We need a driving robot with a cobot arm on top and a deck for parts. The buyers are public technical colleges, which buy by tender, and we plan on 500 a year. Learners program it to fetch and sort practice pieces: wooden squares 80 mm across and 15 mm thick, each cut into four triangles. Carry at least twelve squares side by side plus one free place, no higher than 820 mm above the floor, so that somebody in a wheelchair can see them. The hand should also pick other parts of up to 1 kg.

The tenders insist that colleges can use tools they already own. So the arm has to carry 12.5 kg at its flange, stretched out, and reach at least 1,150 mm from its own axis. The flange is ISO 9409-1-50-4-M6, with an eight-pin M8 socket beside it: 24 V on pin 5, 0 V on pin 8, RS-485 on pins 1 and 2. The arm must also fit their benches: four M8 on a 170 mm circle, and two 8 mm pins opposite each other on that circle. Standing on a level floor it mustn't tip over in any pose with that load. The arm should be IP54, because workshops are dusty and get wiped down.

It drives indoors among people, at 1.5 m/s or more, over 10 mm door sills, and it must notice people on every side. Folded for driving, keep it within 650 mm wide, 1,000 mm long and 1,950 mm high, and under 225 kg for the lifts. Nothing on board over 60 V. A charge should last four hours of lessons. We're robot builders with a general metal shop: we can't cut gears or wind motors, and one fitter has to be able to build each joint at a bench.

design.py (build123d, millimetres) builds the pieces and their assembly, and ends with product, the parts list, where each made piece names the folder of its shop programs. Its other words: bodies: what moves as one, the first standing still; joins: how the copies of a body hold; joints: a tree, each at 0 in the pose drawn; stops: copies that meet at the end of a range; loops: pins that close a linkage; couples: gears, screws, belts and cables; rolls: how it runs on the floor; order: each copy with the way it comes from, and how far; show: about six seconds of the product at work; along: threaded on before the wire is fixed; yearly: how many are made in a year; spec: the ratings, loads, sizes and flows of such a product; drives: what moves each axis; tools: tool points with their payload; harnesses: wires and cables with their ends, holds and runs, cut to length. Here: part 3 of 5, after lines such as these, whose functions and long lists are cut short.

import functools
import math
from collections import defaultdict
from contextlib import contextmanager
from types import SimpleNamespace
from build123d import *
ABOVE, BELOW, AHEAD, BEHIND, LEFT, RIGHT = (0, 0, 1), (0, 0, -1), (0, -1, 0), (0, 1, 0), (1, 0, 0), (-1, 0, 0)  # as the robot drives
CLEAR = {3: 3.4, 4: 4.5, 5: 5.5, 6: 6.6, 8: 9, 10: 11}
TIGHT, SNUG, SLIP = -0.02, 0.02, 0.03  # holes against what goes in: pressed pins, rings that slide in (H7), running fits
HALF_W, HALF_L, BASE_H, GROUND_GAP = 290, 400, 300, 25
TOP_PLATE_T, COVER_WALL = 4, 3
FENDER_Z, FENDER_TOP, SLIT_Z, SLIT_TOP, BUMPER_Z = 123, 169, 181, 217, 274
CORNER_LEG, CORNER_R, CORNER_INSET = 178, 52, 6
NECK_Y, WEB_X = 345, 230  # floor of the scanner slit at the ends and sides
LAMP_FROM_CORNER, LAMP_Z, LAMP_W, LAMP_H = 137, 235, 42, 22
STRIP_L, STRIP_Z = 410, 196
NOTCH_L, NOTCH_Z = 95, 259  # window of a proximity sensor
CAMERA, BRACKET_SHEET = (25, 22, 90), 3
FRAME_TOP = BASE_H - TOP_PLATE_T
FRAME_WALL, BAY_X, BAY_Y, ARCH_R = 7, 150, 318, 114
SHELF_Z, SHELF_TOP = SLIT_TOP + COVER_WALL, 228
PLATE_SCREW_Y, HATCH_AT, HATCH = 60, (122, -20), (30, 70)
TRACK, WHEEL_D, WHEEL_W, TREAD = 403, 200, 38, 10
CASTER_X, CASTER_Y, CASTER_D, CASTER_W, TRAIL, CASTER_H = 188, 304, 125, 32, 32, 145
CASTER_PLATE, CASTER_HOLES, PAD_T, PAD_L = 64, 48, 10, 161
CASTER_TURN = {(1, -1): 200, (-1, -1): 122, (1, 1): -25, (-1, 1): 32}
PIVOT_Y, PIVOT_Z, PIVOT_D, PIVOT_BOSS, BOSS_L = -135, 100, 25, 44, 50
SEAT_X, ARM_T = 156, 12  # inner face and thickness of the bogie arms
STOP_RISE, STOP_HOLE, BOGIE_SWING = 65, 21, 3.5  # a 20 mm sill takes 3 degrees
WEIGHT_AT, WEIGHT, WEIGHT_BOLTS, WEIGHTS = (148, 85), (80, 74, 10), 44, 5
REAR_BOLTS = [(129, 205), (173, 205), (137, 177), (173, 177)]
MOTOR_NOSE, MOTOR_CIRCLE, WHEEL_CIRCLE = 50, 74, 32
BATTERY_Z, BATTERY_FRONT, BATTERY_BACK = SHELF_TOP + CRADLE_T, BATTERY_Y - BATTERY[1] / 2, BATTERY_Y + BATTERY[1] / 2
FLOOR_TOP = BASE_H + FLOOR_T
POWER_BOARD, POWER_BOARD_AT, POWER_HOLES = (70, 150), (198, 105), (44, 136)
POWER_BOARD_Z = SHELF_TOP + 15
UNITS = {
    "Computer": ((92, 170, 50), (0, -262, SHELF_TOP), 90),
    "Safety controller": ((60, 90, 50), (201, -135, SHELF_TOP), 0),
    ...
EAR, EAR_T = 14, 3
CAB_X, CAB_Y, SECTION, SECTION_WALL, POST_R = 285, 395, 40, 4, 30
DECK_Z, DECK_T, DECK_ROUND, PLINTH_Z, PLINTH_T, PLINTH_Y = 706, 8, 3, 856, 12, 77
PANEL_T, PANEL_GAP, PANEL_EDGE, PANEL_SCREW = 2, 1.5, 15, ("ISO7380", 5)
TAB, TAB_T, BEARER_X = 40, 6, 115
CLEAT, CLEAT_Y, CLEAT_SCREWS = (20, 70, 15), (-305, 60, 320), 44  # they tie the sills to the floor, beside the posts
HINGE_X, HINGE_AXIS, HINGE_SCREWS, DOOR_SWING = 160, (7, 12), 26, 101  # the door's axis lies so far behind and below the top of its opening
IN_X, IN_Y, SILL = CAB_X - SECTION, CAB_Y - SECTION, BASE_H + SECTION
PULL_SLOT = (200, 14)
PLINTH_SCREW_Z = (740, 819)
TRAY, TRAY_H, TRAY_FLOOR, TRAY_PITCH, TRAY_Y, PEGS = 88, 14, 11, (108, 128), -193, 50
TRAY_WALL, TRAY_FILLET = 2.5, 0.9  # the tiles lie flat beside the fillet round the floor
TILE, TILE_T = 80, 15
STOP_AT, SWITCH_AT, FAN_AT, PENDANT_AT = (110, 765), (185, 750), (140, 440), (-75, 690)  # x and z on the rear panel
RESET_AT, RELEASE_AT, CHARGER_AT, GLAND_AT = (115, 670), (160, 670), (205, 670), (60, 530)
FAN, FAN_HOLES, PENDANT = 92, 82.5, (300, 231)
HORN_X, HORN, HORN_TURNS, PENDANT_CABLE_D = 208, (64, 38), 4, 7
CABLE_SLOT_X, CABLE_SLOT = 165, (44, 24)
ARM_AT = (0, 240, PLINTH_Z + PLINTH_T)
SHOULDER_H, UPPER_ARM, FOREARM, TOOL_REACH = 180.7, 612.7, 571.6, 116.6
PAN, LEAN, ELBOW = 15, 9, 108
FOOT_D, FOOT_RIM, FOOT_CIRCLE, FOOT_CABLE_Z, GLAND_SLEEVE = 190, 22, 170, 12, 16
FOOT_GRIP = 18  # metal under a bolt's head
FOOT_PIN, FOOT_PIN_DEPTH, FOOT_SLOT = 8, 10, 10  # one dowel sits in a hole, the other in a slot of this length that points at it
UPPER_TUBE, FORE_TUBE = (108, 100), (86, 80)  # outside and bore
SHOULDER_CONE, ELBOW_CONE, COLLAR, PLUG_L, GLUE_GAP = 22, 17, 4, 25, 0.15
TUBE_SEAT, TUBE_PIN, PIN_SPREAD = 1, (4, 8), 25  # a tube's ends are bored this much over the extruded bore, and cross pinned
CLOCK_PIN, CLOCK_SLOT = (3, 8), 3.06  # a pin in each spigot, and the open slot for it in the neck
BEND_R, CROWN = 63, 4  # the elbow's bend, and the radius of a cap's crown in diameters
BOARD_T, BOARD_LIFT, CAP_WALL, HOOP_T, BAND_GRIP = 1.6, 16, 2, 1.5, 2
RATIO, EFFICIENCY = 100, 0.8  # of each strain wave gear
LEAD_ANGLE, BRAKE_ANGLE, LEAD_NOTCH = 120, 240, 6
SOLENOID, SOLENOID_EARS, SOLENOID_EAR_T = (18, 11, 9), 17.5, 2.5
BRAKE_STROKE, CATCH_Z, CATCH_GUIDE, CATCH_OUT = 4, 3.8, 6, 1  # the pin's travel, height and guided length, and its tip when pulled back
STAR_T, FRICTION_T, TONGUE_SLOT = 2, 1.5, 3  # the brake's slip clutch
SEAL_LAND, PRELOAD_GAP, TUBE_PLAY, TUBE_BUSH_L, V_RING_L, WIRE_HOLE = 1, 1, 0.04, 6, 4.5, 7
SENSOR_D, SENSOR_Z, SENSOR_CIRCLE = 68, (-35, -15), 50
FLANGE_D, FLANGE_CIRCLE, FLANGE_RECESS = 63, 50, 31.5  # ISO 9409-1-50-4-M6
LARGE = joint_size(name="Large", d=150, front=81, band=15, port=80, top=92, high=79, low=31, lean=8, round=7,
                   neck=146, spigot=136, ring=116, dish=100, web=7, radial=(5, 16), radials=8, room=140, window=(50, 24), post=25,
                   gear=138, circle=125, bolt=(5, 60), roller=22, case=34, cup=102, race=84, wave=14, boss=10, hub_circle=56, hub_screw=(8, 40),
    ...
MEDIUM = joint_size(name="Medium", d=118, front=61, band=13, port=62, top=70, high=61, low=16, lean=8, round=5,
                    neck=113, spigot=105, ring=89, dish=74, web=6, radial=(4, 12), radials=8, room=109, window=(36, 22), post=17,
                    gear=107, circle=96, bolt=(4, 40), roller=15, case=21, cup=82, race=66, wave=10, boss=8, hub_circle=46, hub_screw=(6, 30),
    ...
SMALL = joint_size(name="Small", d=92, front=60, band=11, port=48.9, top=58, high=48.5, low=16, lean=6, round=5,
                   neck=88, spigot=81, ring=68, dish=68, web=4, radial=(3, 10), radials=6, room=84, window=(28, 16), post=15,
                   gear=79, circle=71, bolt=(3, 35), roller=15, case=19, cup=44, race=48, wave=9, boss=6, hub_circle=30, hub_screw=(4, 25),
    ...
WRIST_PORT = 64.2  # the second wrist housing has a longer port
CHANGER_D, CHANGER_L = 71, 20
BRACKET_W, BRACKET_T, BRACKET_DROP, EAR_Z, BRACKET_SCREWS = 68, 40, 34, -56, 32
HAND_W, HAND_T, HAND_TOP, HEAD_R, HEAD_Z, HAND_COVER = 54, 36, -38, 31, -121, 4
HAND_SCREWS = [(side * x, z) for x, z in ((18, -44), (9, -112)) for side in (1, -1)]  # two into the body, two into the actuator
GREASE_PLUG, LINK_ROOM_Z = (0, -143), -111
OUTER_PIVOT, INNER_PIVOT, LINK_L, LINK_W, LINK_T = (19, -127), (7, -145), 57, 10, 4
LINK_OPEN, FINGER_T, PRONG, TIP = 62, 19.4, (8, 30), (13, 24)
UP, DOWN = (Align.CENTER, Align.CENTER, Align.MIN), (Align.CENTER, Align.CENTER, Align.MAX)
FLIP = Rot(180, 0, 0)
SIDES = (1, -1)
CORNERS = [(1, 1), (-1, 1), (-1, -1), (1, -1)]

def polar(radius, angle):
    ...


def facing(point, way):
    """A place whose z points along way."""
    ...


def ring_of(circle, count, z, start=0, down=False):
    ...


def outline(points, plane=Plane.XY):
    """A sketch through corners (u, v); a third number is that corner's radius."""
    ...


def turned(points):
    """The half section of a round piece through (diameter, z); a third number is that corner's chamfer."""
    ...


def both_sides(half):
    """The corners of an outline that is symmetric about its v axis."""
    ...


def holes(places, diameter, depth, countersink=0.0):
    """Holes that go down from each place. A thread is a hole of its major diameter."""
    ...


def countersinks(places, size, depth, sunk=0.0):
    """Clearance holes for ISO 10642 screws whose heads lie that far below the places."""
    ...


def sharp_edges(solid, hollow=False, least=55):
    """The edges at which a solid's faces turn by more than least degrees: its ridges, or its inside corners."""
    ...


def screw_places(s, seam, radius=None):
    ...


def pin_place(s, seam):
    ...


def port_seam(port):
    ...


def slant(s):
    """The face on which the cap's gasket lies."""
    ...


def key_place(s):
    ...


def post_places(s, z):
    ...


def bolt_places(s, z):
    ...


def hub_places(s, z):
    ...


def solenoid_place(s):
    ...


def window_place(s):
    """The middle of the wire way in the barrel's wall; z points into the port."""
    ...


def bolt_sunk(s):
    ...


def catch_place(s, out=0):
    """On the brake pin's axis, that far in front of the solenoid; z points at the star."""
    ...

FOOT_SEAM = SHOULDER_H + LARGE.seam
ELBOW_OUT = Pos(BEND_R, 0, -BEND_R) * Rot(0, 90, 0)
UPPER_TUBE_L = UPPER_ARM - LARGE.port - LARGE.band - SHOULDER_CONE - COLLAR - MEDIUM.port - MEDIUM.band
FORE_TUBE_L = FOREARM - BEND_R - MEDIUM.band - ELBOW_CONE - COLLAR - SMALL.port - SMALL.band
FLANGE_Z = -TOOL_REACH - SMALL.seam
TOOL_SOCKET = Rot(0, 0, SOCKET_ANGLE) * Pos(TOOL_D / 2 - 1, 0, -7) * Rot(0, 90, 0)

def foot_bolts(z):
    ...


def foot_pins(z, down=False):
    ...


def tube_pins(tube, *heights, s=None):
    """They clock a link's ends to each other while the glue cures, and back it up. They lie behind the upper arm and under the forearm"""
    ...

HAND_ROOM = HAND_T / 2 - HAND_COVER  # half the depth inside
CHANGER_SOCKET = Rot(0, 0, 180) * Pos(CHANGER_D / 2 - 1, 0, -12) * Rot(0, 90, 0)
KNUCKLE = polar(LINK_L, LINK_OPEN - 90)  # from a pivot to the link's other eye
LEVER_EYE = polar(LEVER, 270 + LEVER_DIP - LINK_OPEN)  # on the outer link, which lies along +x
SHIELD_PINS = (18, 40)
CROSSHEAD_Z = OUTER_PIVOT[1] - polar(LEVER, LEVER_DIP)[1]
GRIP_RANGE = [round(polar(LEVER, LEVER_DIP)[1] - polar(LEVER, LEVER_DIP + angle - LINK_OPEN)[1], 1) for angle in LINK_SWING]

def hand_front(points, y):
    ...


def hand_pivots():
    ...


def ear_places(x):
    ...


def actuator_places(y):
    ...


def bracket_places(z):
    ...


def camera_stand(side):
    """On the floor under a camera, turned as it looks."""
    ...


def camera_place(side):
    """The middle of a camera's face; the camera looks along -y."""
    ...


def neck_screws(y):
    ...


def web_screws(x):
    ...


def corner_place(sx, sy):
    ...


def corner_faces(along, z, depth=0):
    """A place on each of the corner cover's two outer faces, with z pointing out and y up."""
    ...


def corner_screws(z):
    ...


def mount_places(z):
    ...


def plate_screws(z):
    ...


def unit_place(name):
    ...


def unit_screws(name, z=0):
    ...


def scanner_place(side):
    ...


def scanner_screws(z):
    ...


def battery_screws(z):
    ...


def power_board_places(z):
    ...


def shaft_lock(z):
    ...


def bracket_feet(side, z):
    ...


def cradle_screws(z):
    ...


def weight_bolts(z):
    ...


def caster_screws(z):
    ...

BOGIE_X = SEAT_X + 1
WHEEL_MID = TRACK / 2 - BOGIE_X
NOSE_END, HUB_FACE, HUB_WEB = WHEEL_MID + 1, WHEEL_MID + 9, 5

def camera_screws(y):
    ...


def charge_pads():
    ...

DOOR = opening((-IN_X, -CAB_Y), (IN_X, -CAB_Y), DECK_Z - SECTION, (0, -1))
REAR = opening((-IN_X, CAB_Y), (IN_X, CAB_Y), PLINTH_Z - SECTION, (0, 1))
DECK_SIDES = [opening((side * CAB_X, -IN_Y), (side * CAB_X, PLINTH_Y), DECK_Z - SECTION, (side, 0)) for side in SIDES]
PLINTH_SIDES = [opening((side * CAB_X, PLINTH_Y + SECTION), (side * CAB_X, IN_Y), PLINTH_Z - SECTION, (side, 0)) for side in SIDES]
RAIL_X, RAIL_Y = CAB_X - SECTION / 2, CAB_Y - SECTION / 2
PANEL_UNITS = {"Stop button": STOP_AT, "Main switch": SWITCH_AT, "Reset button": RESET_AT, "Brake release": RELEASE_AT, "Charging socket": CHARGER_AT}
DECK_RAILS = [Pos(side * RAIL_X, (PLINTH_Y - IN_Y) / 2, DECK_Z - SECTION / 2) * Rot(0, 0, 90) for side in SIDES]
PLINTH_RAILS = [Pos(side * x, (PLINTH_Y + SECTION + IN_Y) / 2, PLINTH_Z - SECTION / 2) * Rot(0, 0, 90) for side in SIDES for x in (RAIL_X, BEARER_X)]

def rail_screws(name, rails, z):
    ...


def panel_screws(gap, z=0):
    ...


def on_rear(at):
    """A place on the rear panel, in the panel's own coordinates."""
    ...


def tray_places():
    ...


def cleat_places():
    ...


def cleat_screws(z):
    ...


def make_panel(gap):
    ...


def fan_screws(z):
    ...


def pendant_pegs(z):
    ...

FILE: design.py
def horn_places():
    return [on_rear((side * HORN_X, FAN_AT[1])) for side in SIDES]


def make_rear_panel():
    with BuildPart() as panel:
        add(make_panel(REAR))
        holes([on_rear(at) for at in PANEL_UNITS.values()], 22.5, PANEL_T)  # IEC 60947-5-1 D22
        holes([on_rear(GLAND_AT)], 12.3, PANEL_T)
        holes(horn_places(), CLEAR[5], PANEL_T)
        holes([on_rear(FAN_AT) * p for p in fan_screws(0)], CLEAR[4], PANEL_T)
        holes([on_rear(PENDANT_AT) * p for p in pendant_pegs(0)], CLEAR[5], PANEL_T)
        with BuildSketch():  # air goes out at the fan and in beside it
            with Locations(on_rear(FAN_AT), on_rear((-FAN_AT[0], FAN_AT[1]))), GridLocations(0, 9, 1, 8):
                SlotOverall(68, 5)
        extrude(amount=-PANEL_T, mode=Mode.SUBTRACT)
    return panel.part


def make_door():
    with BuildPart() as door:
        with BuildSketch():
            RectangleRounded(DOOR.w - 2 * PANEL_GAP - 2, DOOR.h - 2 * PANEL_GAP - 2, 2)
            with Locations((0, -DOOR.h / 2)):
                RectangleRounded(PULL_SLOT[0], 2 * PULL_SLOT[1] + 4, 2, mode=Mode.SUBTRACT)
        extrude(amount=-PANEL_T)
    return door.part


# A concealed friction hinge: its axis is x, the door hangs toward -y, the rail lies above
@functools.cache
def make_hinge():
    top = HINGE_AXIS[1]
    with BuildPart() as bracket:
        extrude(outline([(0, -2), (25, -2, 4), (25, top), (19, top), (19, 2, 2), (0, 2)], Plane.YZ), 7, both=True)
        Cylinder(3.8, 14, rotation=(0, 90, 0))
        Cylinder(2.5, 40, rotation=(0, 90, 0))
        with Locations((0, 8.5, top)):
            Box(38, 17, 2.5, align=(Align.CENTER, Align.MIN, Align.MAX))
        holes(hinge_screws(), CLEAR[4], 2.5)
    return bracket.part


def hinge_screws():
    return [Pos(side * HINGE_SCREWS / 2, SECTION / 2 - HINGE_AXIS[0], HINGE_AXIS[1] - 2.5) * FLIP for side in SIDES]


@functools.cache
def make_hinge_leaf():
    with BuildPart() as leaf:
        Cylinder(3.8, 40, rotation=(0, 90, 0))
        with Locations((0, 1 + PANEL_T - HINGE_AXIS[0], 0)):
            Box(40, 2, 34, align=(Align.CENTER, Align.MIN, Align.MAX))
        Box(14.4, 10, 10, mode=Mode.SUBTRACT)
        Cylinder(2.5, 40, rotation=(0, 90, 0), mode=Mode.SUBTRACT)
    return leaf.part


@functools.cache
def make_door_magnet():
    with BuildPart() as magnet:
        revolve(turned([(0, -6), (5, -6, 0.5), (5, 0), (20, 0), (20, 6, 0.5), (0, 6)]), Axis.Z)
    return magnet.part


def make_plinth_front():
    low = DECK_Z + DECK_T
    with BuildPart() as panel:
        with BuildSketch():
            with Locations((0, low)):
                RectangleRounded(2 * CAB_X, PLINTH_Z - low, 1, align=(Align.CENTER, Align.MIN))
        extrude(amount=PANEL_T)
        holes([Pos(side * RAIL_X, z, PANEL_T) for side in SIDES for z in PLINTH_SCREW_Z], CLEAR[5], PANEL_T)
    return panel.part


def make_deck():
    with BuildPart() as deck:
        extrude(outline(both_sides([(CAB_X, -CAB_Y, POST_R), (CAB_X, PLINTH_Y - 0.5)])), DECK_T)
        fillet(deck.edges().group_by(Axis.Z)[-1].sort_by(Axis.Y)[:-1], DECK_ROUND)
        countersinks(rail_screws("Deck rail", DECK_RAILS, DECK_T), 5, DECK_T)
        holes([p * Pos(side * PEGS / 2, 0, DECK_T) for p in tray_places() for side in SIDES], 8.4, DECK_T)
    return deck.part


def make_arm_plate():
    foot = Pos(*ARM_AT[:2])
    with BuildPart() as plate:
        extrude(outline(both_sides([(CAB_X, PLINTH_Y - PANEL_T, 1), (CAB_X, CAB_Y, POST_R)])), PLINTH_T)
        with BuildSketch():
            with Locations((CABLE_SLOT_X, ARM_AT[1])):
                SlotOverall(*CABLE_SLOT)
        extrude(amount=PLINTH_T, mode=Mode.SUBTRACT)
        countersinks(rail_screws("Plinth rail", PLINTH_RAILS, PLINTH_T), 6, PLINTH_T)
        holes([foot * p for p in foot_bolts(PLINTH_T)], 8, PLINTH_T)
        holes([foot * p for p in foot_pins(PLINTH_T)], FOOT_PIN + TIGHT, PLINTH_T)
    return plate.part


def make_grommet(length, width, depth):
    """A rubber liner for a slot."""
    with BuildPart() as grommet:
        with BuildSketch():
            SlotOverall(length + 6, width + 6)
        extrude(amount=1.5)
        with BuildSketch():
            SlotOverall(length, width)
        extrude(amount=-depth)
        with BuildSketch():
            SlotOverall(length - 3, width - 3)
        extrude(amount=depth, both=True, mode=Mode.SUBTRACT)
    return grommet.part


def tray_skin():
    with BuildPart() as skin:
        with BuildSketch():
            RectangleRounded(TRAY, TRAY, 3)
        extrude(amount=TRAY_H, taper=1)
        with BuildSketch(Plane.XY.offset(TRAY_FLOOR)):
            RectangleRounded(TILE + 2, TILE + 2, 1)
        extrude(amount=TRAY_H, taper=-2, mode=Mode.SUBTRACT)
        fillet(sharp_edges(skin.part, hollow=True), TRAY_FILLET)
    return skin.part


@functools.cache
def make_tray():
    with BuildPart() as tray:
        add(tray_skin())
        with BuildSketch():
            RectangleRounded(TRAY - 2 * TRAY_WALL, TRAY - 2 * TRAY_WALL, 2)
        extrude(amount=TRAY_FLOOR - TRAY_WALL, taper=1, mode=Mode.SUBTRACT)
        with Locations((0, 0, -5)), GridLocations(PEGS, 0, 2, 1):  # hollow pegs
            Cone(3.9, 4.2, TRAY_FLOOR + 3, align=UP)
            Cone(2.5, 2.2, TRAY_FLOOR + 2.5, align=UP, mode=Mode.SUBTRACT)
        fillet(sharp_edges(tray.part, hollow=True), TRAY_WALL / 2)
    return tray.part


@functools.cache
def make_tile():
    """A quarter of a square puzzle."""
    with BuildPart() as tile:
        extrude(outline([(0, -0.5), (0.5 - TILE / 2, -TILE / 2), (TILE / 2 - 0.5, -TILE / 2)]), TILE_T)
    return tile.part


def make_stop_button():
    with BuildPart() as button:
        revolve(turned([(0, -42), (22, -42), (22, 0), (30, 0), (30, 14), (22, 14), (22, 20), (40, 20), (40, 32, 5), (0, 32)]), Axis.Z)
    return button.part


def make_main_switch():
    with BuildPart() as switch:
        with BuildSketch():
            RectangleRounded(64, 64, 6)
        extrude(amount=6)
        revolve(turned([(0, -42), (22, -42), (22, 1), (46, 1), (46, 16, 2), (0, 16)]), Axis.Z)
        Box(12, 44, 32, align=UP)
    return switch.part


def make_panel_unit(name):
    """A push button, a turn switch or a socket in a 22 mm bezel."""
    with BuildPart() as unit:
        revolve(turned([(0, -20), (22, -20), (22, 0), (29, 0), (29, 6, 1.5), (0, 6)]), Axis.Z)
        if name == "Reset button":
            Cylinder(10, 9, align=UP)
        elif name == "Brake release":
            Box(6, 22, 20, align=UP)
        else:
            holes(ring_of(8, 3, 6, 90), 2.5, 12)
    return unit.part


@functools.cache
def make_panel_nut(thread, flats):
    with BuildPart() as nut:
        with BuildSketch():
            RegularPolygon(flats / 2, 6, major_radius=False)
            Circle(thread / 2, mode=Mode.SUBTRACT)
        extrude(amount=5)
    return nut.part


@functools.cache
def make_cable_horn():
    d, length = HORN
    with BuildPart() as horn:
        revolve(turned([(0, 0), (d, 0, 0.5), (d, length - 3), (d + 14, length - 3, 0.8), (d + 14, length, 0.8), (d - 6, length, 1), (d - 6, 8), (0, 8)]), Axis.Z)
        holes([Pos(0, 0, 8)], 5, 8)
    return horn.part


def make_fan():
    with BuildPart() as fan:
        with BuildSketch():
            RectangleRounded(FAN, FAN, 5)
            Circle(FAN / 2 - 2, mode=Mode.SUBTRACT)
            Circle(17)
            with PolarLocations(30, 7):
                Rectangle(32, 3, rotation=20)
        extrude(amount=-25)
        holes(fan_screws(0), 4.3, 25)
    return fan.part


@functools.cache
def make_pendant_peg():
    with BuildPart() as peg:
        revolve(turned([(0, 0), (10, 0, 0.5), (10, 11), (16, 11, 0.5), (16, 14, 1), (0, 14)]), Axis.Z)
        holes([Pos(0, 0, 14)], 5, 14)
    return peg.part


def make_pendant():
    with BuildPart() as pendant:
        with BuildSketch(Plane.XY.offset(0.5)):
            RectangleRounded(*PENDANT, 24)
        extrude(amount=42)
        fillet(pendant.edges().group_by(Axis.Z)[-1], 8)
        with Locations((0, -12, 42.5)):  # screen
            Box(256, 162, 3, mode=Mode.SUBTRACT)
        with Locations((100, 90, 42)):  # its own stop button
            Cylinder(14, 14, align=UP)
        for width, low, high in ((10, 0, 10.8), (17, 10.8, 15)):  # keyholes
            with BuildSketch(Plane.XY.offset(low)):
                with Locations(*[p * Pos(0, -9) for p in pendant_pegs(0)]):
                    SlotCenterToCenter(18, width, rotation=90)
            extrude(amount=high - low, mode=Mode.SUBTRACT)
        holes([p * Pos(0, -18) for p in pendant_pegs(15)], 18, 15)
    return pendant.part


# ---------------------------------------------------------------- where each copy sits, and the order in which it is fitted
places, bodies, joins, joints, couples, drives, stops, loops, order = defaultdict(list), defaultdict(list, base=[]), [], [], [], [], [], [], []
benches = [order]
SCREW_NAMES = {"ISO4762": "Cap screw", "ISO7380": "Button screw", "ISO10642": "Countersunk screw", "ISO4026": "Set screw"}
standard_parts = {}


def point(place, x=0, y=0, z=0):
    return [round(v, 3) for v in (place * Pos(x, y, z)).position]


def way(place, x=0, y=0, z=0):
    return [round(v, 6) for v in (place * Pos(x, y, z)).position - place.position]


def copy_of(name, place, body="base"):
    places[name].append(place)
    bodies[body].append(f"{name}-{len(places[name])}")
    return bodies[body][-1]


def put(copies, come=None, travel=60, **words):
    benches[-1].append({"put": copies, **({"from": list(come), "travel": travel} if come else {}), **words})
    return copies


def fit(name, place, body="base", come=None, travel=60, **joined):
    """One copy in one step; press="Shaft-1" or the like joins it."""
    [copy] = put([copy_of(name, place, body)], come, travel)
    joins.extend([copy, other, how] for how, others in joined.items() for other in ([others] if isinstance(others, str) else others))
    return copy


def screw_in(standard, d, length, spots, body="base", travel=None):
    """Screws in tapped metal get medium thread locker, which also seals those that enter a gear's grease."""
    name, parallel = f"{SCREW_NAMES[standard]} M{d}x{length}", defaultdict(list)
    standard_parts[name] = {"bought": f"{standard} M{d}x{length}", **({"finish": "stainless steel"} if (standard, d) == PANEL_SCREW else {})}
    for spot in spots:
        parallel[tuple(way(spot, z=1))].append(copy_of(name, spot, body))
    return [copy for come, copies in parallel.items() for copy in put(copies, come, travel or length + 4)]


def pin_in(d, length, mouth, body, *tight):
    """A dowel that is pressed in until it is flush with the place mouth."""
    standard_parts[f"Dowel {d}x{length}"] = {"bought": f"ISO2338 {d}x{length}"}
    return fit(f"Dowel {d}x{length}", mouth * FLIP, body, way(mouth, z=1), length + 4, press=tight)


@contextmanager
def aside(name, come, travel):
    """What is fitted within is built on the bench first."""
    benches.append([])
    yield
    steps = benches.pop()
    benches[-1].append({"group": name, "steps": steps})
    put(["@" + name], come, travel)


def hinge(name, on, moves, place, **words):
    joints.append({"name": name, "type": "hinge", "on": on, "moves": moves, "at": point(place), "axis": way(place, z=1), **words})


SIDE_NAMES = {1: "left", -1: "right"}


def mount_at(at, out, along):
    return Plane(at, x_dir=along, z_dir=out).location


# Cable tie mounts: what each sticks on, its place, and the diameter of its bundle
RIB_Y, WALL_DRAFT, CHARGE_LEAD_Y = FRAME_WALL / 2, 1.2, -95
MOUNTS = {
    "wall": ("Frame-1", Pos(BAY_X + 1.5, 96, SHELF_TOP) * Rot(0, -WALL_DRAFT, 0) * mount_at((0, 0, 36), LEFT, BEHIND), 9),
    "left": ("Frame-1", mount_at((167, -16, SHELF_TOP), ABOVE, BEHIND), 10),
    "left front": ("Frame-1", mount_at((161, -145, SHELF_TOP), ABOVE, BEHIND), 10),
    "middle": ("Computer-1", mount_at((0, UNITS["Computer"][1][1] + UNITS["Computer"][0][0] / 2, 265), BEHIND, LEFT), 8),
    "right front": ("Frame-1", mount_at((-163, -145, SHELF_TOP), ABOVE, BEHIND), 8),
    "right": ("Frame-1", mount_at((-168, -16, SHELF_TOP), ABOVE, BEHIND), 5),
    "right rear": ("Frame-1", mount_at((-168, 100, SHELF_TOP), ABOVE, BEHIND), 5),
    **{f"{name} cross": ("Frame-1", mount_at((side * 122, -209, SHELF_TOP), ABOVE, LEFT), 8) for side, name in SIDE_NAMES.items()},
    **{f"corner {k}": ("Frame-1", mount_at((sx * 167, sy * 213, SHELF_TOP), ABOVE, BEHIND), 5) for k, (sx, sy) in enumerate(CORNERS, 1)},
    **{f"wing {k}": ("Frame-1", mount_at((sx * 130, sy * 294, SHELF_TOP), ABOVE, BEHIND), 3) for k, (sx, sy) in enumerate(CORNERS, 1)},
    "floor": ("Frame-1", mount_at((65, -120, GROUND_GAP + FRAME_WALL), ABOVE, LEFT), 9),
    "bay": ("Frame-1", Pos(BAY_X - FRAME_WALL, CHARGE_LEAD_Y, SHELF_Z) * Rot(0, WALL_DRAFT, 0) * mount_at((0, 0, -70), RIGHT, ABOVE), 8),
    "bay top": ("Frame-1", Pos(BAY_X - FRAME_WALL + 0.5, CHARGE_LEAD_Y, SHELF_TOP) * Rot(0, WALL_DRAFT, 0) * mount_at((0, 0, 16), RIGHT, ABOVE), 9.5),
    **{f"{name} rib": ("Frame-1", mount_at((side * 70, -RIB_Y, 195), AHEAD, LEFT), 8) for side, name in SIDE_NAMES.items()},
    "left wheel": ("Frame-1", mount_at((-50, RIB_Y, 210), BEHIND, LEFT), 8),
    "right wheel": ("Frame-1", mount_at((-85, RIB_Y, 184), BEHIND, LEFT), 8),
    "box": ("Control box-1", mount_at((140, UNITS["Control box"][1][1] - UNITS["Control box"][0][0] / 2, 406), AHEAD, ABOVE), 8),
    "sill": ("Sill rail-1", mount_at((IN_X + 14, -70, SILL), ABOVE, BEHIND), 12),
    "low post": ("Middle post-1", mount_at((IN_X, PLINTH_Y + SECTION / 2, 440), RIGHT, ABOVE), 12),
    **{name: ("Middle post-1", mount_at((IN_X + 12, PLINTH_Y + SECTION, z), BEHIND, ABOVE), 12) for name, z in (("mid post", 560), ("high post", 680))},
    "rear post": ("Rear post-1", mount_at((IN_X + 12, IN_Y, 735), AHEAD, LEFT), 9),
    "panel": ("Rear panel-1", mount_at((60, CAB_Y - PANEL_T, 620), AHEAD, ABOVE), 3),
    "relief": ("Rear panel-1", mount_at((PENDANT_AT[0], CAB_Y - PANEL_T, 660), AHEAD, ABOVE), PENDANT_CABLE_D),
    "battery wall": ("Frame-1", Pos(BAY_X - FRAME_WALL + 0.5, 115, SHELF_TOP) * Rot(0, WALL_DRAFT, 0) * mount_at((0, 0, 42), RIGHT, BEHIND), 9.5),
    "battery shelf": ("Frame-1", mount_at((124, 238, SHELF_TOP), ABOVE, BEHIND), 9.5),
}
mount_copies = {}


def fit_mounts(host):
    for name, (on, place, _) in MOUNTS.items():
        if on == host:
            mount_copies[name] = fit("Tie mount", place, come=way(place, z=1), travel=10, glue=host)


def caster_name(sx, sy):
    return f"{'front' if sy < 0 else 'rear'} {SIDE_NAMES[sx]} caster"


def fit_caster(sx, sy, arm, body):
    name = caster_name(sx, sy)
    axis = Pos(sx * CASTER_X, sy * CASTER_Y)
    swivel = axis * Rot(0, 0, CASTER_TURN[sx, sy])
    axle = swivel * Pos(TRAIL, 0, CASTER_D / 2) * Rot(90, 0, 0)
    put([copy_of("Caster plate", axis, body), copy_of("Caster fork", swivel, name),
         copy_of("Caster wheel", axle, name + " wheel"), copy_of("Caster tyre", axle, name + " wheel")], BELOW)
    screw_in("ISO7380", 6, 16, [axis * p for p in caster_screws(CASTER_H + PAD_T)], body)
    hinge(name, body, name, axis)
    hinge(name + " wheel", name, name + " wheel", axle)

def drive_ahead(distance):
    """The casters swing round to trail, and roll along."""
    move = {"roll": distance}
    for corner, turn in CASTER_TURN.items():
        move |= {caster_name(*corner): 90 - turn, caster_name(*corner) + " wheel": round(math.degrees(2 * distance / CASTER_D))}
    return move


def flat_on_side(side, x, thickness):
    return Plane.YZ.offset(x if side > 0 else -x - thickness).location


def fit_bogie(side):
    body, wheel, out, inward = f"{SIDE_NAMES[side]} bogie", f"{SIDE_NAMES[side]} wheel", (side, 0, 0), (-side, 0, 0)
    pivot, axle = facing((side * BOGIE_X, PIVOT_Y, PIVOT_Z), out), facing((side * BOGIE_X, 0, WHEEL_D / 2), out)
    with aside(body, out, 260):
        arm = fit("Bogie arm", flat_on_side(side, BOGIE_X, ARM_T), body)
        boss = fit("Pivot boss", pivot, body, out, weld=arm)  # MAG fillet welds
        fit("Caster pad", Pos(side * CASTER_X, -CASTER_Y, CASTER_H), body, ABOVE, weld=arm)
        fit("Pivot bush", pivot * FLIP, body, inward, press=boss)
        fit("Pivot bush", pivot * Pos(0, 0, BOSS_L), body, out, press=boss)
        motor, output = put([copy_of("Gearmotor", axle, body), copy_of("Gearmotor output", axle, wheel)], inward, 80)
        screw_in("ISO4762", 6, 20, [axle * p for p in ring_of(MOTOR_CIRCLE, 4, ARM_T, 45)], body)
        seat = axle * Pos(0, 0, NOSE_END - 12)
        with aside(wheel, out, 60):  # the turning outer ring is pressed into the hub, and the standing inner ring slides onto the nose (g6)
            hub = fit("Wheel hub", axle, wheel)
            tyre = put([copy_of("Wheel tyre", axle * Pos(0, 0, WHEEL_MID), wheel)], in_place="poured")  # pressed and cured on the hub in its mould
            _, outer = put([copy_of("Wheel bearing inner ring", seat, body), copy_of("Wheel bearing outer ring", seat, wheel)], inward)
        joins.extend([[outer, hub, "press"], [*tyre, hub, "overmould"]])
        fit("Wheel ring", axle * Pos(0, 0, HUB_FACE + HUB_WEB), wheel, out)
        screw_in("ISO4762", 5, 14, [axle * p for p in ring_of(WHEEL_CIRCLE, 6, HUB_FACE + HUB_WEB + 2)], wheel)
        for k in range(WEIGHTS):
            fit("Traction weight", flat_on_side(side, BOGIE_X + ARM_T + k * WEIGHT[2], WEIGHT[2]), body, out)
        face = side * (BOGIE_X + ARM_T + WEIGHTS * WEIGHT[2])
        screw_in("ISO7380", 8, 60, [facing((face, p.position.X, p.position.Y), out) for p in weight_bolts(0)], body)
        fit_caster(side, -1, arm, body)
    fit("End washer", pivot * Pos(0, 0, BOSS_L + 1.2), come=out)
    screw_in("ISO4762", 8, 16, [pivot * Pos(0, 0, BOSS_L + 5.2)])
    [stop] = screw_in("ISO4762", 8, 16, [facing((side * SEAT_X, PIVOT_Y, PIVOT_Z + STOP_RISE), out)])
    hinge(body, "base", body, pivot, range=[-BOGIE_SWING, BOGIE_SWING], holds_by="load")  # it swings only where the floor is uneven
    hinge(wheel, body, wheel, facing((side * TRACK / 2, 0, WHEEL_D / 2), (1, 0, 0)))
    stops.extend({"joint": body, "at": end * BOGIE_SWING, "between": [arm, stop]} for end in SIDES)
    # Peak torque is for sills, at a walk. Controller and brakes slow it at the rated torque, 0.18 g; the rear casters would lift from 0.3 g
    drives.append({"joint": wheel, "by": [motor, output], "rated": 18, "peak": 45, "speed": 1146, "brake": True})


def fit_unit(name, come=ABOVE, travel=120):
    pads = [copy_of("Charging pad", unit_place(name) * p) for p in charge_pads() if name == "Charging contacts"]
    unit, *_ = put([copy_of(name, unit_place(name)), *pads], come, travel)
    joins.extend([pad, unit, "glue"] for pad in pads)  # they come potted in their shoe
    screw_in("ISO4762", 5, 10, unit_screws(name, EAR_T))


def lamp_places(corner):
    return [corner * p * Rot(1, 0, 0) for p in corner_faces(LAMP_FROM_CORNER, LAMP_Z, COVER_WALL + 0.68)]


def proximity_places(corner):
    return [corner * p * Rot(1, 0, 0) for p in corner_faces(CORNER_LEG - NOTCH_L / 2 - 2, BUMPER_Z - 10.3, COVER_WALL + 0.21)]


def fit_base():
    fit_mounts(fit("Frame", Pos()))
    for k, corner in enumerate(corner_place(*c) for c in CORNERS):
        with aside(f"corner {k + 1}", way(corner, *polar(1, 45)), 220):
            cover = fit("Corner cover", corner)
            for name, spots in (("Signal lamp", lamp_places(corner)), ("Proximity sensor", proximity_places(corner))):
                for spot in spots:
                    fit(name, spot, come=way(spot, z=-1), travel=20, glue=cover)  # on acrylic foam tape
        screw_in("ISO7380", 4, 10, [corner * p for p in corner_screws(SLIT_TOP)])
    fit("Pivot shaft", facing((0, PIVOT_Y, PIVOT_Z), (1, 0, 0)), come=(1, 0, 0), travel=480)
    screw_in("ISO4026", 5, 10, [shaft_lock(PIVOT_Z - PIVOT_D / 2 - 9.98)], travel=70)
    for side in SIDES:
        fit_bogie(side)
        with aside(f"rear {SIDE_NAMES[side]} leg", (side, 0, 0), 200):
            arm = fit("Rear arm", flat_on_side(side, SEAT_X, ARM_T))
            fit("Caster pad", Pos(side * CASTER_X, CASTER_Y, CASTER_H) * Rot(0, 0, 180), come=BELOW, weld=arm)  # MAG fillet weld
            fit_caster(side, 1, arm, "base")
        screw_in("ISO4762", 8, 25, [facing((side * (SEAT_X + ARM_T), y, z), (side, 0, 0)) for y, z in REAR_BOLTS])
    for side, name in SIDE_NAMES.items():
        with aside(f"{name} camera", AHEAD, 100):
            fit(f"{name.title()} camera bracket", camera_stand(side))
            fit("Depth camera", camera_place(side), come=way(camera_place(side), y=-1))
            screw_in("ISO7380", 3, 8, [camera_place(side) * p for p in camera_screws(CAMERA[1] + BRACKET_SHEET)])
        screw_in("ISO4762", 5, 10, [camera_stand(side) * p for p in bracket_feet(side, GROUND_GAP + FRAME_WALL + BRACKET_SHEET)])
    for name in ("Charging contacts", "Computer", "Safety controller", "Contactor", "Motor controller", "Wireless link"):
        fit_unit(name, travel=280)
    fit_mounts("Computer-1")
    put([copy_of("Standoff M3x15", p) for p in power_board_places(SHELF_TOP)], ABOVE, 20)
    fit("Power board", Pos(*POWER_BOARD_AT, POWER_BOARD_Z), come=ABOVE)
    screw_in("ISO7380", 3, 6, power_board_places(POWER_BOARD_Z + BOARD_T))
    fit("Battery cradle", Pos(0, 0, SHELF_TOP), come=ABOVE, travel=120)
    screw_in("ISO7380", 5, 10, cradle_screws(BATTERY_Z))
    fit("Battery", Pos(0, 0, BATTERY_Z), come=BEHIND, travel=600)
    screw_in("ISO4762", 5, 12, battery_screws(BATTERY_Z + EAR_T))
    for turn, end in ((Pos(), "Front cover"), (Rot(0, 0, 180), "Rear cover")):
        with aside(f"side cover {len(places['Side cover']) + 1}", way(turn, 1), 100):
            cover = fit("Side cover", turn)
            fit("Light strip", turn * Pos(WEB_X, 0, STRIP_Z), come=way(turn, 1), travel=70, glue=cover)
        screw_in("ISO7380", 4, 12, [turn * p for p in web_screws(WEB_X)])
        fit(end, turn, come=way(turn, y=-1), travel=200)
        screw_in("ISO7380", 4, 12, [turn * p for p in neck_screws(NECK_Y)])
    for side in SIDES:
        fit("Laser scanner", scanner_place(side), come=ABOVE, travel=120)
        screw_in("ISO4762", 5, 10, [scanner_place(side) * p for p in scanner_screws(EAR_T)])
    with aside("top plate", ABOVE, 60):
        plate = fit("Top plate", Pos(0, 0, FRAME_TOP))
        for corner in CORNERS:
            fit("Corner bumper", corner_place(*corner), come=BELOW, glue=plate)
    screw_in("ISO10642", 4, 12, plate_screws(BASE_H))


def weld_cabinet_frame():
    """TIG welds, dressed flush on the outside; the frame is powder coated afterwards."""
    low, along_y = BASE_H + SECTION / 2, Rot(0, 0, 90)
    sills, posts, last = {}, {}, []
    for k, (sx, sy) in enumerate(CORNERS):  # round the bottom: a rail, a post, the next rail
        if sx == sy:
            last = sills[sx] = fit("Sill rail", Pos(sx * RAIL_X, 0, low) * along_y, come=ABOVE, weld=last)
        else:
            last = fit("Cross rail", Pos(0, sy * RAIL_Y, low), come=ABOVE, weld=last)
        corner = Pos(sx * RAIL_X, sy * RAIL_Y, BASE_H) * Rot(0, 0, 90 * k)
        last = posts[sx, sy] = fit("Rear post" if sy > 0 else "Front post", corner, come=ABOVE, weld=[last, sills[1]] if k == 3 else last)
    for cleat in cleat_places():
        fit("Floor cleat", cleat, come=ABOVE, weld=sills[1 if cleat.position.X > 0 else -1])
    for side, rail in zip(SIDES, DECK_RAILS):
        upright = Plane((side * RAIL_X, PLINTH_Y + SECTION / 2, (SILL + PLINTH_Z) / 2), x_dir=ABOVE, z_dir=AHEAD).location
        posts[side, 0] = fit("Middle post", upright, come=ABOVE, weld=sills[side])
        posts[side, "deck"] = fit("Deck rail", rail, come=(side, 0, 0), weld=[posts[side, -1], posts[side, 0]])
    crossings = {-1: (-RAIL_Y, DECK_Z), "deck": (PLINTH_Y - 1.5 * SECTION, DECK_Z), 0: (PLINTH_Y + SECTION / 2, PLINTH_Z), 1: (RAIL_Y, PLINTH_Z)}
    tops = {k: fit("Door rail" if k == -1 else "Cross rail", Pos(0, y, z - SECTION / 2) * FLIP, come=ABOVE, weld=[posts[side, k] for side in SIDES])
            for k, (y, z) in crossings.items()}
    for rail in PLINTH_RAILS:
        side = 1 if rail.position.X > 0 else -1
        fit("Plinth rail", rail, come=ABOVE, weld=[posts[side, k] if abs(rail.position.X) > IN_X else tops[k] for k in (0, 1)])
    for gap in (DOOR, REAR, *DECK_SIDES, *PLINTH_SIDES):
        out = way(gap.place, z=1)
        for k, (sx, sy) in enumerate(CORNERS[:2] if gap is DOOR else CORNERS):
            spot = gap.place * Pos(-sx * gap.w / 2, -sy * gap.h / 2, -PANEL_T - TAB_T - 7 * (gap is DOOR)) * Rot(0, 0, 90 * k)
            x, y, z = point(spot)
            fit("Panel tab", spot, come=out, travel=30, weld=posts[1 if x > 0 else -1, round(y / CAB_Y)])


def fit_cabinet():
    fit("Cabinet floor", Pos(0, 0, BASE_H), come=ABOVE)
    screw_in("ISO4762", 10, 35, mount_places(FLOOR_TOP))
    with aside("cabinet frame", ABOVE, 60):
        weld_cabinet_frame()
    for cleat in cleat_places():
        screw_in("ISO4762", 6, 25, [cleat * p for p in cleat_screws(CLEAT[2])], travel=90)
    fit_door()
    fit("Hatch grommet", Pos(*HATCH_AT, FLOOR_TOP) * Rot(0, 0, 90), come=ABOVE, travel=20, press="Cabinet floor-1")
    put([copy_of("Control box", unit_place("Control box"))], path=[[0, 0, 70], [0, 360, 0]])
    screw_in("ISO4762", 5, 10, unit_screws("Control box", EAR_T))
    for host in ("Control box-1", "Middle post-1", "Sill rail-1", "Rear post-1"):
        fit_mounts(host)
    fit_unit("Converter")
    fit_unit("Terminal rail")
    plate = fit("Arm plate", Pos(0, 0, PLINTH_Z), come=ABOVE)
    screw_in("ISO10642", 6, 20, rail_screws("Plinth rail", PLINTH_RAILS, ARM_AT[2]))
    fit("Cable grommet", Pos(CABLE_SLOT_X, *ARM_AT[1:]), come=ABOVE, travel=20, press=plate)
    for spot in foot_pins(8):
        pin_in(FOOT_PIN, 20, Pos(*ARM_AT) * spot, "base", plate)


TRAY_COLOURS = "Blue Blue Purple Black Black  Black Black Purple Black Blue  Black Black Blue Blue Blue".split()
TILE_COLOURS = {"Y": "Yellow", "B": "Blue", "R": "Red", "G": "Green", "O": "Orange", "P": "Purple"}
PUZZLES = "YBRO YBOR - RGYO GRYO  PBRO ORBY YBGR BROG OGRY  RGYO RBGP BGYO BYGR GBOY".split()  # front, right, back and left tile


def fit_door():
    """It is pulled up by its slot and stays where it is left, on two friction hinges; two magnets keep it shut."""
    magnets = put([copy_of("Door magnet", DOOR.place * p) for p in panel_screws(DOOR, -PANEL_T - 7)[2:]], AHEAD, 30)
    spots = [Pos(side * HINGE_X, HINGE_AXIS[0] - CAB_Y, SILL + DOOR.h - HINGE_AXIS[1]) for side in SIDES]
    with aside("door", AHEAD, 60):
        door = fit("Door", DOOR.place * Pos(0, 0, -1), "door")
        for spot in spots:
            bracket, leaf = put([copy_of("Door hinge", spot), copy_of("Door hinge leaf", spot, "door")], BEHIND)
            joins.append([leaf, door, "weld"])  # projection welds, which leave the face smooth
    screw_in("ISO7380", 4, 10, [spot * p for spot in spots for p in hinge_screws()], travel=70)
    hinge("door", "base", "door", facing(point(spots[-1]), RIGHT), range=[0, DOOR_SWING], holds_by=[bracket, leaf])
    stops.extend([{"joint": "door", "at": 0, "between": [door, magnets[0]]}, {"joint": "door", "at": DOOR_SWING, "between": [door, bracket]}])


def close_cabinet():
    with aside("rear panel", BEHIND, 90):
        panel = fit("Rear panel", REAR.place)
        fit_mounts(panel)
        fit("Cable gland", REAR.place * on_rear(GLAND_AT), come=BEHIND, travel=20)
        fit("Gland nut", REAR.place * on_rear(GLAND_AT) * Pos(0, 0, -PANEL_T - 5), come=AHEAD)
        for name, at in PANEL_UNITS.items():
            fit(name, REAR.place * on_rear(at), come=BEHIND)
            fit("Panel nut", REAR.place * on_rear(at) * Pos(0, 0, -PANEL_T - 5), come=AHEAD)
        fit("Fan", REAR.place * on_rear(FAN_AT) * Pos(0, 0, -PANEL_T), come=AHEAD)
        screw_in("ISO7380", 4, 35, [REAR.place * on_rear(FAN_AT) * p for p in fan_screws(0)])
        put([copy_of("Lock nut", REAR.place * on_rear(FAN_AT) * p * FLIP) for p in fan_screws(-PANEL_T - 25)], AHEAD, 15)
        pegs = [REAR.place * on_rear(PENDANT_AT) * p for p in pendant_pegs(0)]
        put([copy_of("Pendant peg", p) for p in pegs], BEHIND)
        horns = [REAR.place * p for p in horn_places()]
        put([copy_of("Cable horn", p) for p in horns], BEHIND)
        screw_in("ISO7380", 5, 10, [p * Pos(0, 0, -PANEL_T) * FLIP for p in pegs + horns])
    screw_in("ISO7380", 5, 8, [REAR.place * p for p in panel_screws(REAR)])
    [pendant] = put([copy_of("Teach pendant", REAR.place * on_rear(PENDANT_AT))], path=[[0, 0, 18], [0, 40, 0]])
    joins.extend([pendant, f"Pendant peg-{k}", "rests"] for k in (1, 2))
    for name, gaps in (("Side panel", DECK_SIDES), ("Plinth panel", PLINTH_SIDES)):
        for gap in gaps:
            fit(name, gap.place, come=way(gap.place, z=1))
            screw_in("ISO7380", 5, 8, [gap.place * p for p in panel_screws(gap)])
    top = Pos(0, 0, DECK_Z + DECK_T)
    deck = fit("Deck", Pos(0, 0, DECK_Z), come=AHEAD, travel=500)
    screw_in("ISO10642", 5, 16, rail_screws("Deck rail", DECK_RAILS, DECK_Z + DECK_T))
    fit("Plinth front", Plane.XZ.offset(-PLINTH_Y).location, come=AHEAD)
    screw_in("ISO7380", 5, 10, [facing((side * RAIL_X, PLINTH_Y - PANEL_T, z), AHEAD) for side in SIDES for z in PLINTH_SCREW_Z])
    for spot, colour, puzzle in zip(tray_places(), TRAY_COLOURS, PUZZLES):
        if puzzle == "-":  # the free place, to which the hand brings a tray with its square
            continue
        tray = fit(f"{colour} tray", top * spot, come=ABOVE, travel=30, rests=deck)
        tiles = [copy_of(f"{TILE_COLOURS[c]} tile", top * spot * Pos(0, 0, TRAY_FLOOR) * Rot(0, 0, 90 * k)) for k, c in enumerate(puzzle)]
        joins.extend([tile, tray, "rests"] for tile in tiles)
        put(tiles, ABOVE, 30)


# The arm as it stands: the place of each housing, and of the neck that takes its output flange.
FOOT = Pos(*ARM_AT)
BASE_SEAM = FOOT * Pos(0, 0, FOOT_SEAM)
J1 = BASE_SEAM * Rot(0, 0, 180 + PAN) * Pos(0, 0, -LARGE.seam)
J2 = J1 * port_seam(LARGE.port) * Rot(0, 0, 180 - LEAN) * Pos(0, 0, -LARGE.seam)
J3 = J2 * Pos(UPPER_ARM, 0, 0) * Rot(0, 0, 180)
ELBOW_SEAM = J2 * Pos(UPPER_ARM, 0, MEDIUM.seam) * Rot(0, 0, -ELBOW)
WRIST = ELBOW_SEAM * Pos(FOREARM, 0, -BEND_R)
J4 = WRIST * Rot(0, 180, 0)
J5 = WRIST * Rot(0, 0, LEAN + ELBOW) * Plane((0, 0, WRIST_PORT - SMALL.seam), x_dir=(0, 0, -1), z_dir=(0, -1, 0)).location
J6 = J5 * Plane((0, 0, SMALL.seam - SMALL.port), x_dir=(0, 0, 1), z_dir=(0, 1, 0)).location
TOOL = J6 * Pos(0, 0, SMALL.seam) * Rot(0, 0, 90 - PAN)
HAND = TOOL * Pos(0, 0, FLANGE_Z)
FLANGE_GROMMET = TOOL * Pos(0, 0, SMALL.band - 1 - SMALL.web) * FLIP
TOOL_PLUGS = [TOOL * TOOL_SOCKET * Pos(0, 0, 2) * Rot(0, 0, -125), HAND * CHANGER_SOCKET * Pos(0, 0, 2)]
AXES = [SimpleNamespace(name=name, s=s, place=place, seam=seam, body=body, output=output) for name, s, place, seam, body, output in (
    ("base", LARGE, J1, BASE_SEAM, "shoulder", "base"),
    ("shoulder", LARGE, J2, J1 * port_seam(LARGE.port), "upper arm", "shoulder"),
    ("elbow", MEDIUM, J3, ELBOW_SEAM, "upper arm", "forearm"),
    ("wrist 1", SMALL, J4, J5 * port_seam(WRIST_PORT), "forearm", "wrist link 1"),
    ("wrist 2", SMALL, J5, J6 * port_seam(SMALL.port), "wrist link 1", "wrist link 2"),
    ("wrist 3", SMALL, J6, TOOL, "wrist link 2", "hand"))]


def pose(*angles):
    return {axis.name: angle for axis, angle in zip(AXES, angles)}


def build_joint(axis):
    """One joint, on the bench."""
    s, at, body, output, rotor_body = axis.s, axis.place, axis.body, axis.output, axis.name + " rotor"
    out = axis.seam * Pos(0, 0, -s.seam)  # turns with the output
    back, front, far = way(at, z=1), way(at, z=-1), s.d

    def part(name):
        return f"{s.name} {name}"

    def shared(name):
        """The large and the medium joint take the same one."""
        return part(name) if s is SMALL else name[0].upper() + name[1:]

    def bearing(z, come):
        name = shared("motor bearing")
        inner, outer = put([copy_of(f"{name} inner ring", at * Pos(0, 0, z), rotor_body), copy_of(f"{name} outer ring", at * Pos(0, 0, z), body)], come)
        joins.append([inner, shaft, "press"])
        return outer

    axis.housing = fit("Wrist housing" if at is J5 else part("housing"), at, body)
    axis.stator = fit(part("stator"), at * Pos(0, 0, s.stator_z), body, back, far, glue=axis.housing)
    fit(shared("shaft seal"), at * Pos(0, 0, s.bulkhead_z), body, front, far, press=axis.housing)
    axis.port_grommet = fit(part("port grommet"), at * window_place(s), body, way(at, 1), 40, press=axis.housing)
    with aside(rotor_body, back, far):
        shaft = fit(part("motor shaft"), at, rotor_body)
        fit(shared("tube bush"), at * Pos(0, 0, s.shaft_end - TUBE_BUSH_L), rotor_body, back, 20, press=shaft)
        rotor = fit(part("rotor"), at * Pos(0, 0, s.stator_z + 3), rotor_body, back, 80, glue=shaft)
        front_ring = bearing(s.floor_z - s.bearing[2], front)
        bearing(s.shield_z - 1.5, back)
    # Both outer rings slide in, so no press goes through the balls: the front one is bonded on its shoulder, the rear one floats under its washer
    joins.append([front_ring, axis.housing, "glue"])
    fit(shared("preload washer"), at * Pos(0, 0, s.shield_z - 1.5 + s.bearing[2]), body, back)
    shield = fit(part("end shield"), at, body, back, far)
    fit("Lead bush", at * Pos(*polar(s.lead_r, LEAD_ANGLE), s.deck_z), body, back, 20, press=shield)
    put([copy_of(f"Standoff M3x{BOARD_LIFT}", at * p, body) for p in post_places(s, s.deck_z)], back, 20)
    # If the pin drops in motion it stops the star alone; the shaft runs on between the friction washers, which take the arm's energy
    slip, star_place = axis.name + " brake star", at * Pos(0, 0, s.clutch_z + FRICTION_T)
    fit(shared("friction washer"), at * Pos(0, 0, s.clutch_z), rotor_body, back)
    star = fit(shared("brake star"), star_place, slip, back)
    washer = fit(shared("friction washer"), star_place * Pos(0, 0, STAR_T), rotor_body, back)
    fit(part("disc spring"), at * Pos(0, 0, s.spring_z), rotor_body, back)
    fit(shared("circlip"), at * Pos(0, 0, s.clip_z - s.clip[1]), rotor_body, back, snap=shaft)
    hinge(slip, rotor_body, slip, star_place, holds_by=[washer, star])
    fit(shared("motor encoder ring"), at * Pos(0, 0, s.clip_z), rotor_body, back, glue=shaft)
    brake = at * solenoid_place(s)
    catch, tip = axis.name + " brake", brake * catch_place(s, CATCH_OUT) * FLIP
    axis.solenoid, pin = put([copy_of(shared("brake solenoid"), brake, body), copy_of(shared("brake pin"), tip, catch)], back)
    # Its coil holds the pin back and its spring holds it in; no friction does
    joints.append({"name": catch, "type": "slide", "on": body, "moves": catch, "at": point(tip, z=8), "axis": way(tip, z=-1), "range": [0, BRAKE_STROKE], "holds_by": [axis.solenoid, pin]})
    stops.extend({"joint": catch, "at": end, "between": [axis.solenoid, pin]} for end in (0, BRAKE_STROKE))
    screw_in("ISO4762", 3, 8, [brake * Pos(0, side * SOLENOID_EARS / 2, SOLENOID_EAR_T) for side in SIDES], body)
    fit("Key", at * key_place(s), rotor_body, way(at, 1), 6)
    _, cup, generator = put([copy_of(part("circular spline"), at, body), copy_of(part("flexspline"), out, output),
                             copy_of(part("wave generator"), at * Pos(0, 0, s.shaft_z), rotor_body)], front, far)
    joins.append([generator, shaft, "press"])  # up to its shoulder, with the shaft's rear end on the anvil
    put([copy_of(part("output bearing outer ring"), at, body), copy_of(part("output bearing inner ring"), out, output)], front)
    screw_in("ISO4762", *s.bolt, [at * p for p in bolt_places(s, bolt_sunk(s) - s.front)], body)
    with aside(axis.name + " output", front, far):
        axis.flange = fit(part("output flange"), axis.seam, output)
        fit(part("hoop"), axis.seam * Pos(0, 0, s.neck_l), output, back, far)
        clock_pin(s, axis.seam, output, axis.flange)
        tube = fit(part("cable tube"), out, output, back, press=axis.flange)
        fit(shared("V-ring"), out * Pos(0, 0, s.hub_z), output, back, far, press=tube)
        put([copy_of(shared("O-ring"), axis.seam * Pos(0, 0, s.band + 4), output)], back, far)
    screw_in("ISO4762", *s.hub_screw, [axis.seam * p for p in hub_places(s, s.band - 1 - s.web)], output)
    fit(shared("output encoder ring"), out * Pos(0, 0, s.ring_z), output, back, glue=tube)
    with aside(axis.name + " board", back, 60):
        axis.board = fit(part("drive board"), at * Pos(0, 0, s.board_z), body)
        fit("Encoder read head", at * Rot(0, 0, -90) * Pos(s.track_r, 0, s.board_z), body, front, 20, solder=axis.board)
        axis.wire_grommet = fit(part("wire grommet"), at * Pos(0, 0, s.board_z + BOARD_T), body, back, 20, press=axis.board)
    put([copy_of(f"Standoff M3x{s.post}", at * p, body) for p in post_places(s, s.board_z + BOARD_T)], back, 20)
    parent, child = (output, body) if s is LARGE else (body, output)
    hinge(axis.name, parent, child, at, range=[ELBOW - 160, ELBOW + 160] if s is MEDIUM else [-360, 360])
    hinge(rotor_body, body, rotor_body, at)
    couples.append({"follows": rotor_body, "drive": axis.name, "ratio": RATIO if s is LARGE else -RATIO, "between": [generator, cup], "unit": True})
    drives.append({"joint": axis.name, "by": [axis.stator, rotor], "rated": s.torque[0], "peak": s.torque[1], "speed": s.speed, "brake": True})


def clock_pin(s, seam, body, spigot):
    """It is pressed into the spigot on the bench, by a ram that stops on the spigot."""
    pin_in(*CLOCK_PIN, pin_place(s, seam) * Pos(0, 0, -0.5), body, spigot)


def close_seam(s, seam, body):
    screw_in("ISO10642", *s.radial, screw_places(s, seam, s.neck / 2 - 0.3), body)
    put([copy_of(f"{s.name} band", seam, body)], in_place="opened")  # a closed ring that is stretched over the seam


def fit_link(name, body, section, length, start, start_size, cone, end, end_size):
    """A tube with its two bonded and pinned ends."""
    along, place = way(start, z=1), start * Pos(0, 0, start_size.band + cone) * Rot(0, 0, 180 * (start_size is LARGE))
    with aside(name, along, 40):
        tube = fit(f"{name} tube", place, body)
        for piece, seam, s, z in (("cone", start, start_size, PLUG_L / 2), ("end", end, end_size, length - PLUG_L / 2)):
            plug = fit(f"{name} {piece}", seam, body, way(seam, z=-1), glue=tube)
            for spot in tube_pins(section, z):
                pin_in(*TUBE_PIN, place * spot, body, plug)
            clock_pin(s, seam, body, plug)
    close_seam(start_size, start, body)


def fit_arm():
    base, shoulder, elbow, wrist1, wrist2, wrist3 = AXES
    with aside("foot", ABOVE, 40):
        fit("Foot", FOOT)
        fit("Arm cable gland", FOOT * facing((FOOT_D / 2 - 1, 0, FOOT_CABLE_Z), (1, 0, 0)), come=(1, 0, 0), travel=20)
    screw_in("ISO4762", 8, 30, [FOOT * p for p in foot_bolts(FOOT_GRIP)])
    for axis in (base, shoulder):
        with aside(axis.name + " joint", way(axis.seam, z=1), 40):
            build_joint(axis)
        close_seam(LARGE, axis.seam, axis.output)
    fit_link("Upper arm", "upper arm", UPPER_TUBE, UPPER_TUBE_L, J2 * port_seam(LARGE.port), LARGE, SHOULDER_CONE, J3 * port_seam(MEDIUM.port), MEDIUM)
    for axis in (elbow, wrist1, wrist2, wrist3):
        with aside(axis.name + " joint", way(axis.place, -1), 30):
            build_joint(axis)
        close_seam(axis.s, axis.place * port_seam(WRIST_PORT if axis is wrist2 else axis.s.port), axis.body)
        if axis is elbow:
            fit("Elbow bend", ELBOW_SEAM, "forearm", way(ELBOW_SEAM, z=-1), 30)
            close_seam(MEDIUM, ELBOW_SEAM, "forearm")
            fit_link("Forearm", "forearm", FORE_TUBE, FORE_TUBE_L, ELBOW_SEAM * ELBOW_OUT, MEDIUM, ELBOW_CONE, J4 * port_seam(SMALL.port), SMALL)
    wrist3.flange_grommet = fit("Small wire grommet", FLANGE_GROMMET, "hand", BELOW, 20, press=wrist3.flange)
    with aside("tool flange", BELOW, 30):
        fit("Tool housing", TOOL, "hand")
        fit("Force torque sensor", TOOL, "hand", BELOW)
        screw_in("ISO4762", 4, 10, [TOOL * p for p in ring_of(SENSOR_CIRCLE, 4, SENSOR_Z[1] + 4, 15)], "hand")
        fit("Tool flange", TOOL, "hand", BELOW)
        screw_in("ISO4762", 4, 12, [TOOL * p for p in ring_of(SENSOR_CIRCLE, 4, FLANGE_Z + 4.6, 20, down=True)], "hand")
        fit("Tool socket", TOOL * TOOL_SOCKET, "hand", way(TOOL * TOOL_SOCKET, z=1), 20)
    close_seam(SMALL, TOOL, "hand")


def fit_finger(name, side):
    """Two pairs of links, the shield and the finger. side is the hand's place, turned half round for the second finger."""
    outer, inner, finger_body = (f"{name} {what}" for what in ("outer link", "inner link", "finger"))
    ahead, behind, link_y = way(side, y=-1), way(side, y=1), HAND_ROOM - 0.15 - LINK_T / 2

    def frame(at, angle=0):
        return side * Pos(at[0], 0, at[1]) * Rot(90, 0, 0) * Rot(0, 0, angle)

    links = {outer: frame(OUTER_PIVOT, LINK_OPEN - 90), inner: frame(INNER_PIVOT, LINK_OPEN - 90)}
    knuckle = frame((INNER_PIVOT[0] + KNUCKLE[0], INNER_PIVOT[1] + KNUCKLE[1]))
    with aside(finger_body, way(side, 1), 60):
        finger = fit("Finger", knuckle, finger_body)
        fit("Finger tip", knuckle * Pos(-5, -PRONG[1] - 2) * Rot(-90, 0, 0), finger_body, BELOW, 30, glue=finger)
        for body, link in links.items():
            piece = "Outer link" if body == outer else "Inner link"
            plates = [fit(piece, link * Pos(0, 0, -link_y), body, behind, 20)]
            if body == outer:
                fit("Link shield", link, body, ahead, 30)
            plates.append(fit(piece, link * Pos(0, 0, link_y), body, ahead, 20))
            pin_in(4, 28, link * Pos(LINK_L, 0, 14), body, *plates)
            for x, y in [LEVER_EYE, *((x, 0) for x in SHIELD_PINS)] if body == outer else []:
                pin_in(3, 26, link * Pos(x, y, 13), body, *plates)
    for body, link in links.items():
        hinge(body, "hand", body, link)
    hinge(finger_body, outer, finger_body, links[outer] * Pos(LINK_L, 0))
    loops.append({"between": [finger_body, inner], "at": point(knuckle), "axis": ahead})
    loops.append({"between": ["crosshead", outer], "type": "slot", "at": point(links[outer], *LEVER_EYE), "axis": ahead, "along": way(side, 1)})


def fit_hand():
    """The fingers grip with 35 N when shut, and more when wider."""
    with aside("changer", BELOW, 30):
        changer = fit("Changer plate", HAND, "hand")
        pin_in(6, 12, HAND * ring_of(FLANGE_CIRCLE, 1, 5, 90)[0], "hand", changer)
        fit("Tool socket", HAND * CHANGER_SOCKET, "hand", way(HAND * CHANGER_SOCKET, z=1), 20)
    screw_in("ISO4762", 6, 20, [HAND * p for p in ring_of(FLANGE_CIRCLE, 4, 9 - CHANGER_L, 45, down=True)], "hand", 80)
    fit("Hand bracket", HAND, "hand", BELOW)
    screw_in("ISO4762", 5, 16, [HAND * p for p in bracket_places(6 - BRACKET_DROP)], "hand", 100)
    with aside("gripper", BELOW, 60):
        body = fit("Hand body", HAND, "hand")
        with aside("grip drive", AHEAD, 50):
            case, rod = put([copy_of("Grip actuator", HAND, "hand"), copy_of("Grip actuator rod", HAND * Pos(0, 0, CROSSHEAD_Z + 5.5), "crosshead")])
            fit("Crosshead", HAND * Pos(0, 0, CROSSHEAD_Z), "crosshead", BELOW, 20)
        screw_in("ISO10642", 3, 8, [HAND * p for p in actuator_places(HAND_T / 2)], "hand")
        fit_finger("left", HAND)
        fit_finger("right", HAND * Rot(0, 0, 180))
        for spot in hand_front(hand_pivots(), -HAND_T / 2):
            pin_in(4, 36, HAND * spot, "hand", body)
    screw_in("ISO10642", 4, 16, [HAND * p for p in ear_places(BRACKET_W / 2)], "hand")
    fit("Hand cover", HAND, "hand", AHEAD, 20)
    screw_in("ISO10642", 3, 10, [HAND * p for p in hand_front(HAND_SCREWS, -HAND_T / 2)], "hand")
    screw_in("ISO7380", 3, 6, [HAND * p for p in hand_front([GREASE_PLUG], -HAND_T / 2)], "hand")  # it shuts the hole through which the crosshead is greased
    for plug in TOOL_PLUGS:
        fit("Tool plug", plug, "hand", way(plug, z=1), 20)
    joints.append({"name": "grip", "type": "slide", "on": "hand", "moves": "crosshead", "at": point(HAND, z=CROSSHEAD_Z), "axis": list(ABOVE), "range": GRIP_RANGE})
    drives.append({"joint": "grip", "by": [case, rod], "rated": 400, "peak": 500, "speed": 14, "brake": True})  # its brake is the self-locking screw


def fit_caps():
    for axis in AXES:
        fit(f"{axis.s.name} gasket", axis.place * slant(axis.s).location, axis.body, way(axis.place, z=1), 70, glue=axis.housing)  # self-adhesive
        fit(f"{axis.s.name} cap", axis.place, axis.body, way(axis.place, z=1), 50)
        screw_in("ISO7380", 3, 8, [axis.place * p for p in post_places(axis.s, axis.s.post_top + CAP_WALL)], axis.body)


fit_base()
fit_cabinet()
fit_arm()
fit_hand()
fit_caps()
close_cabinet()
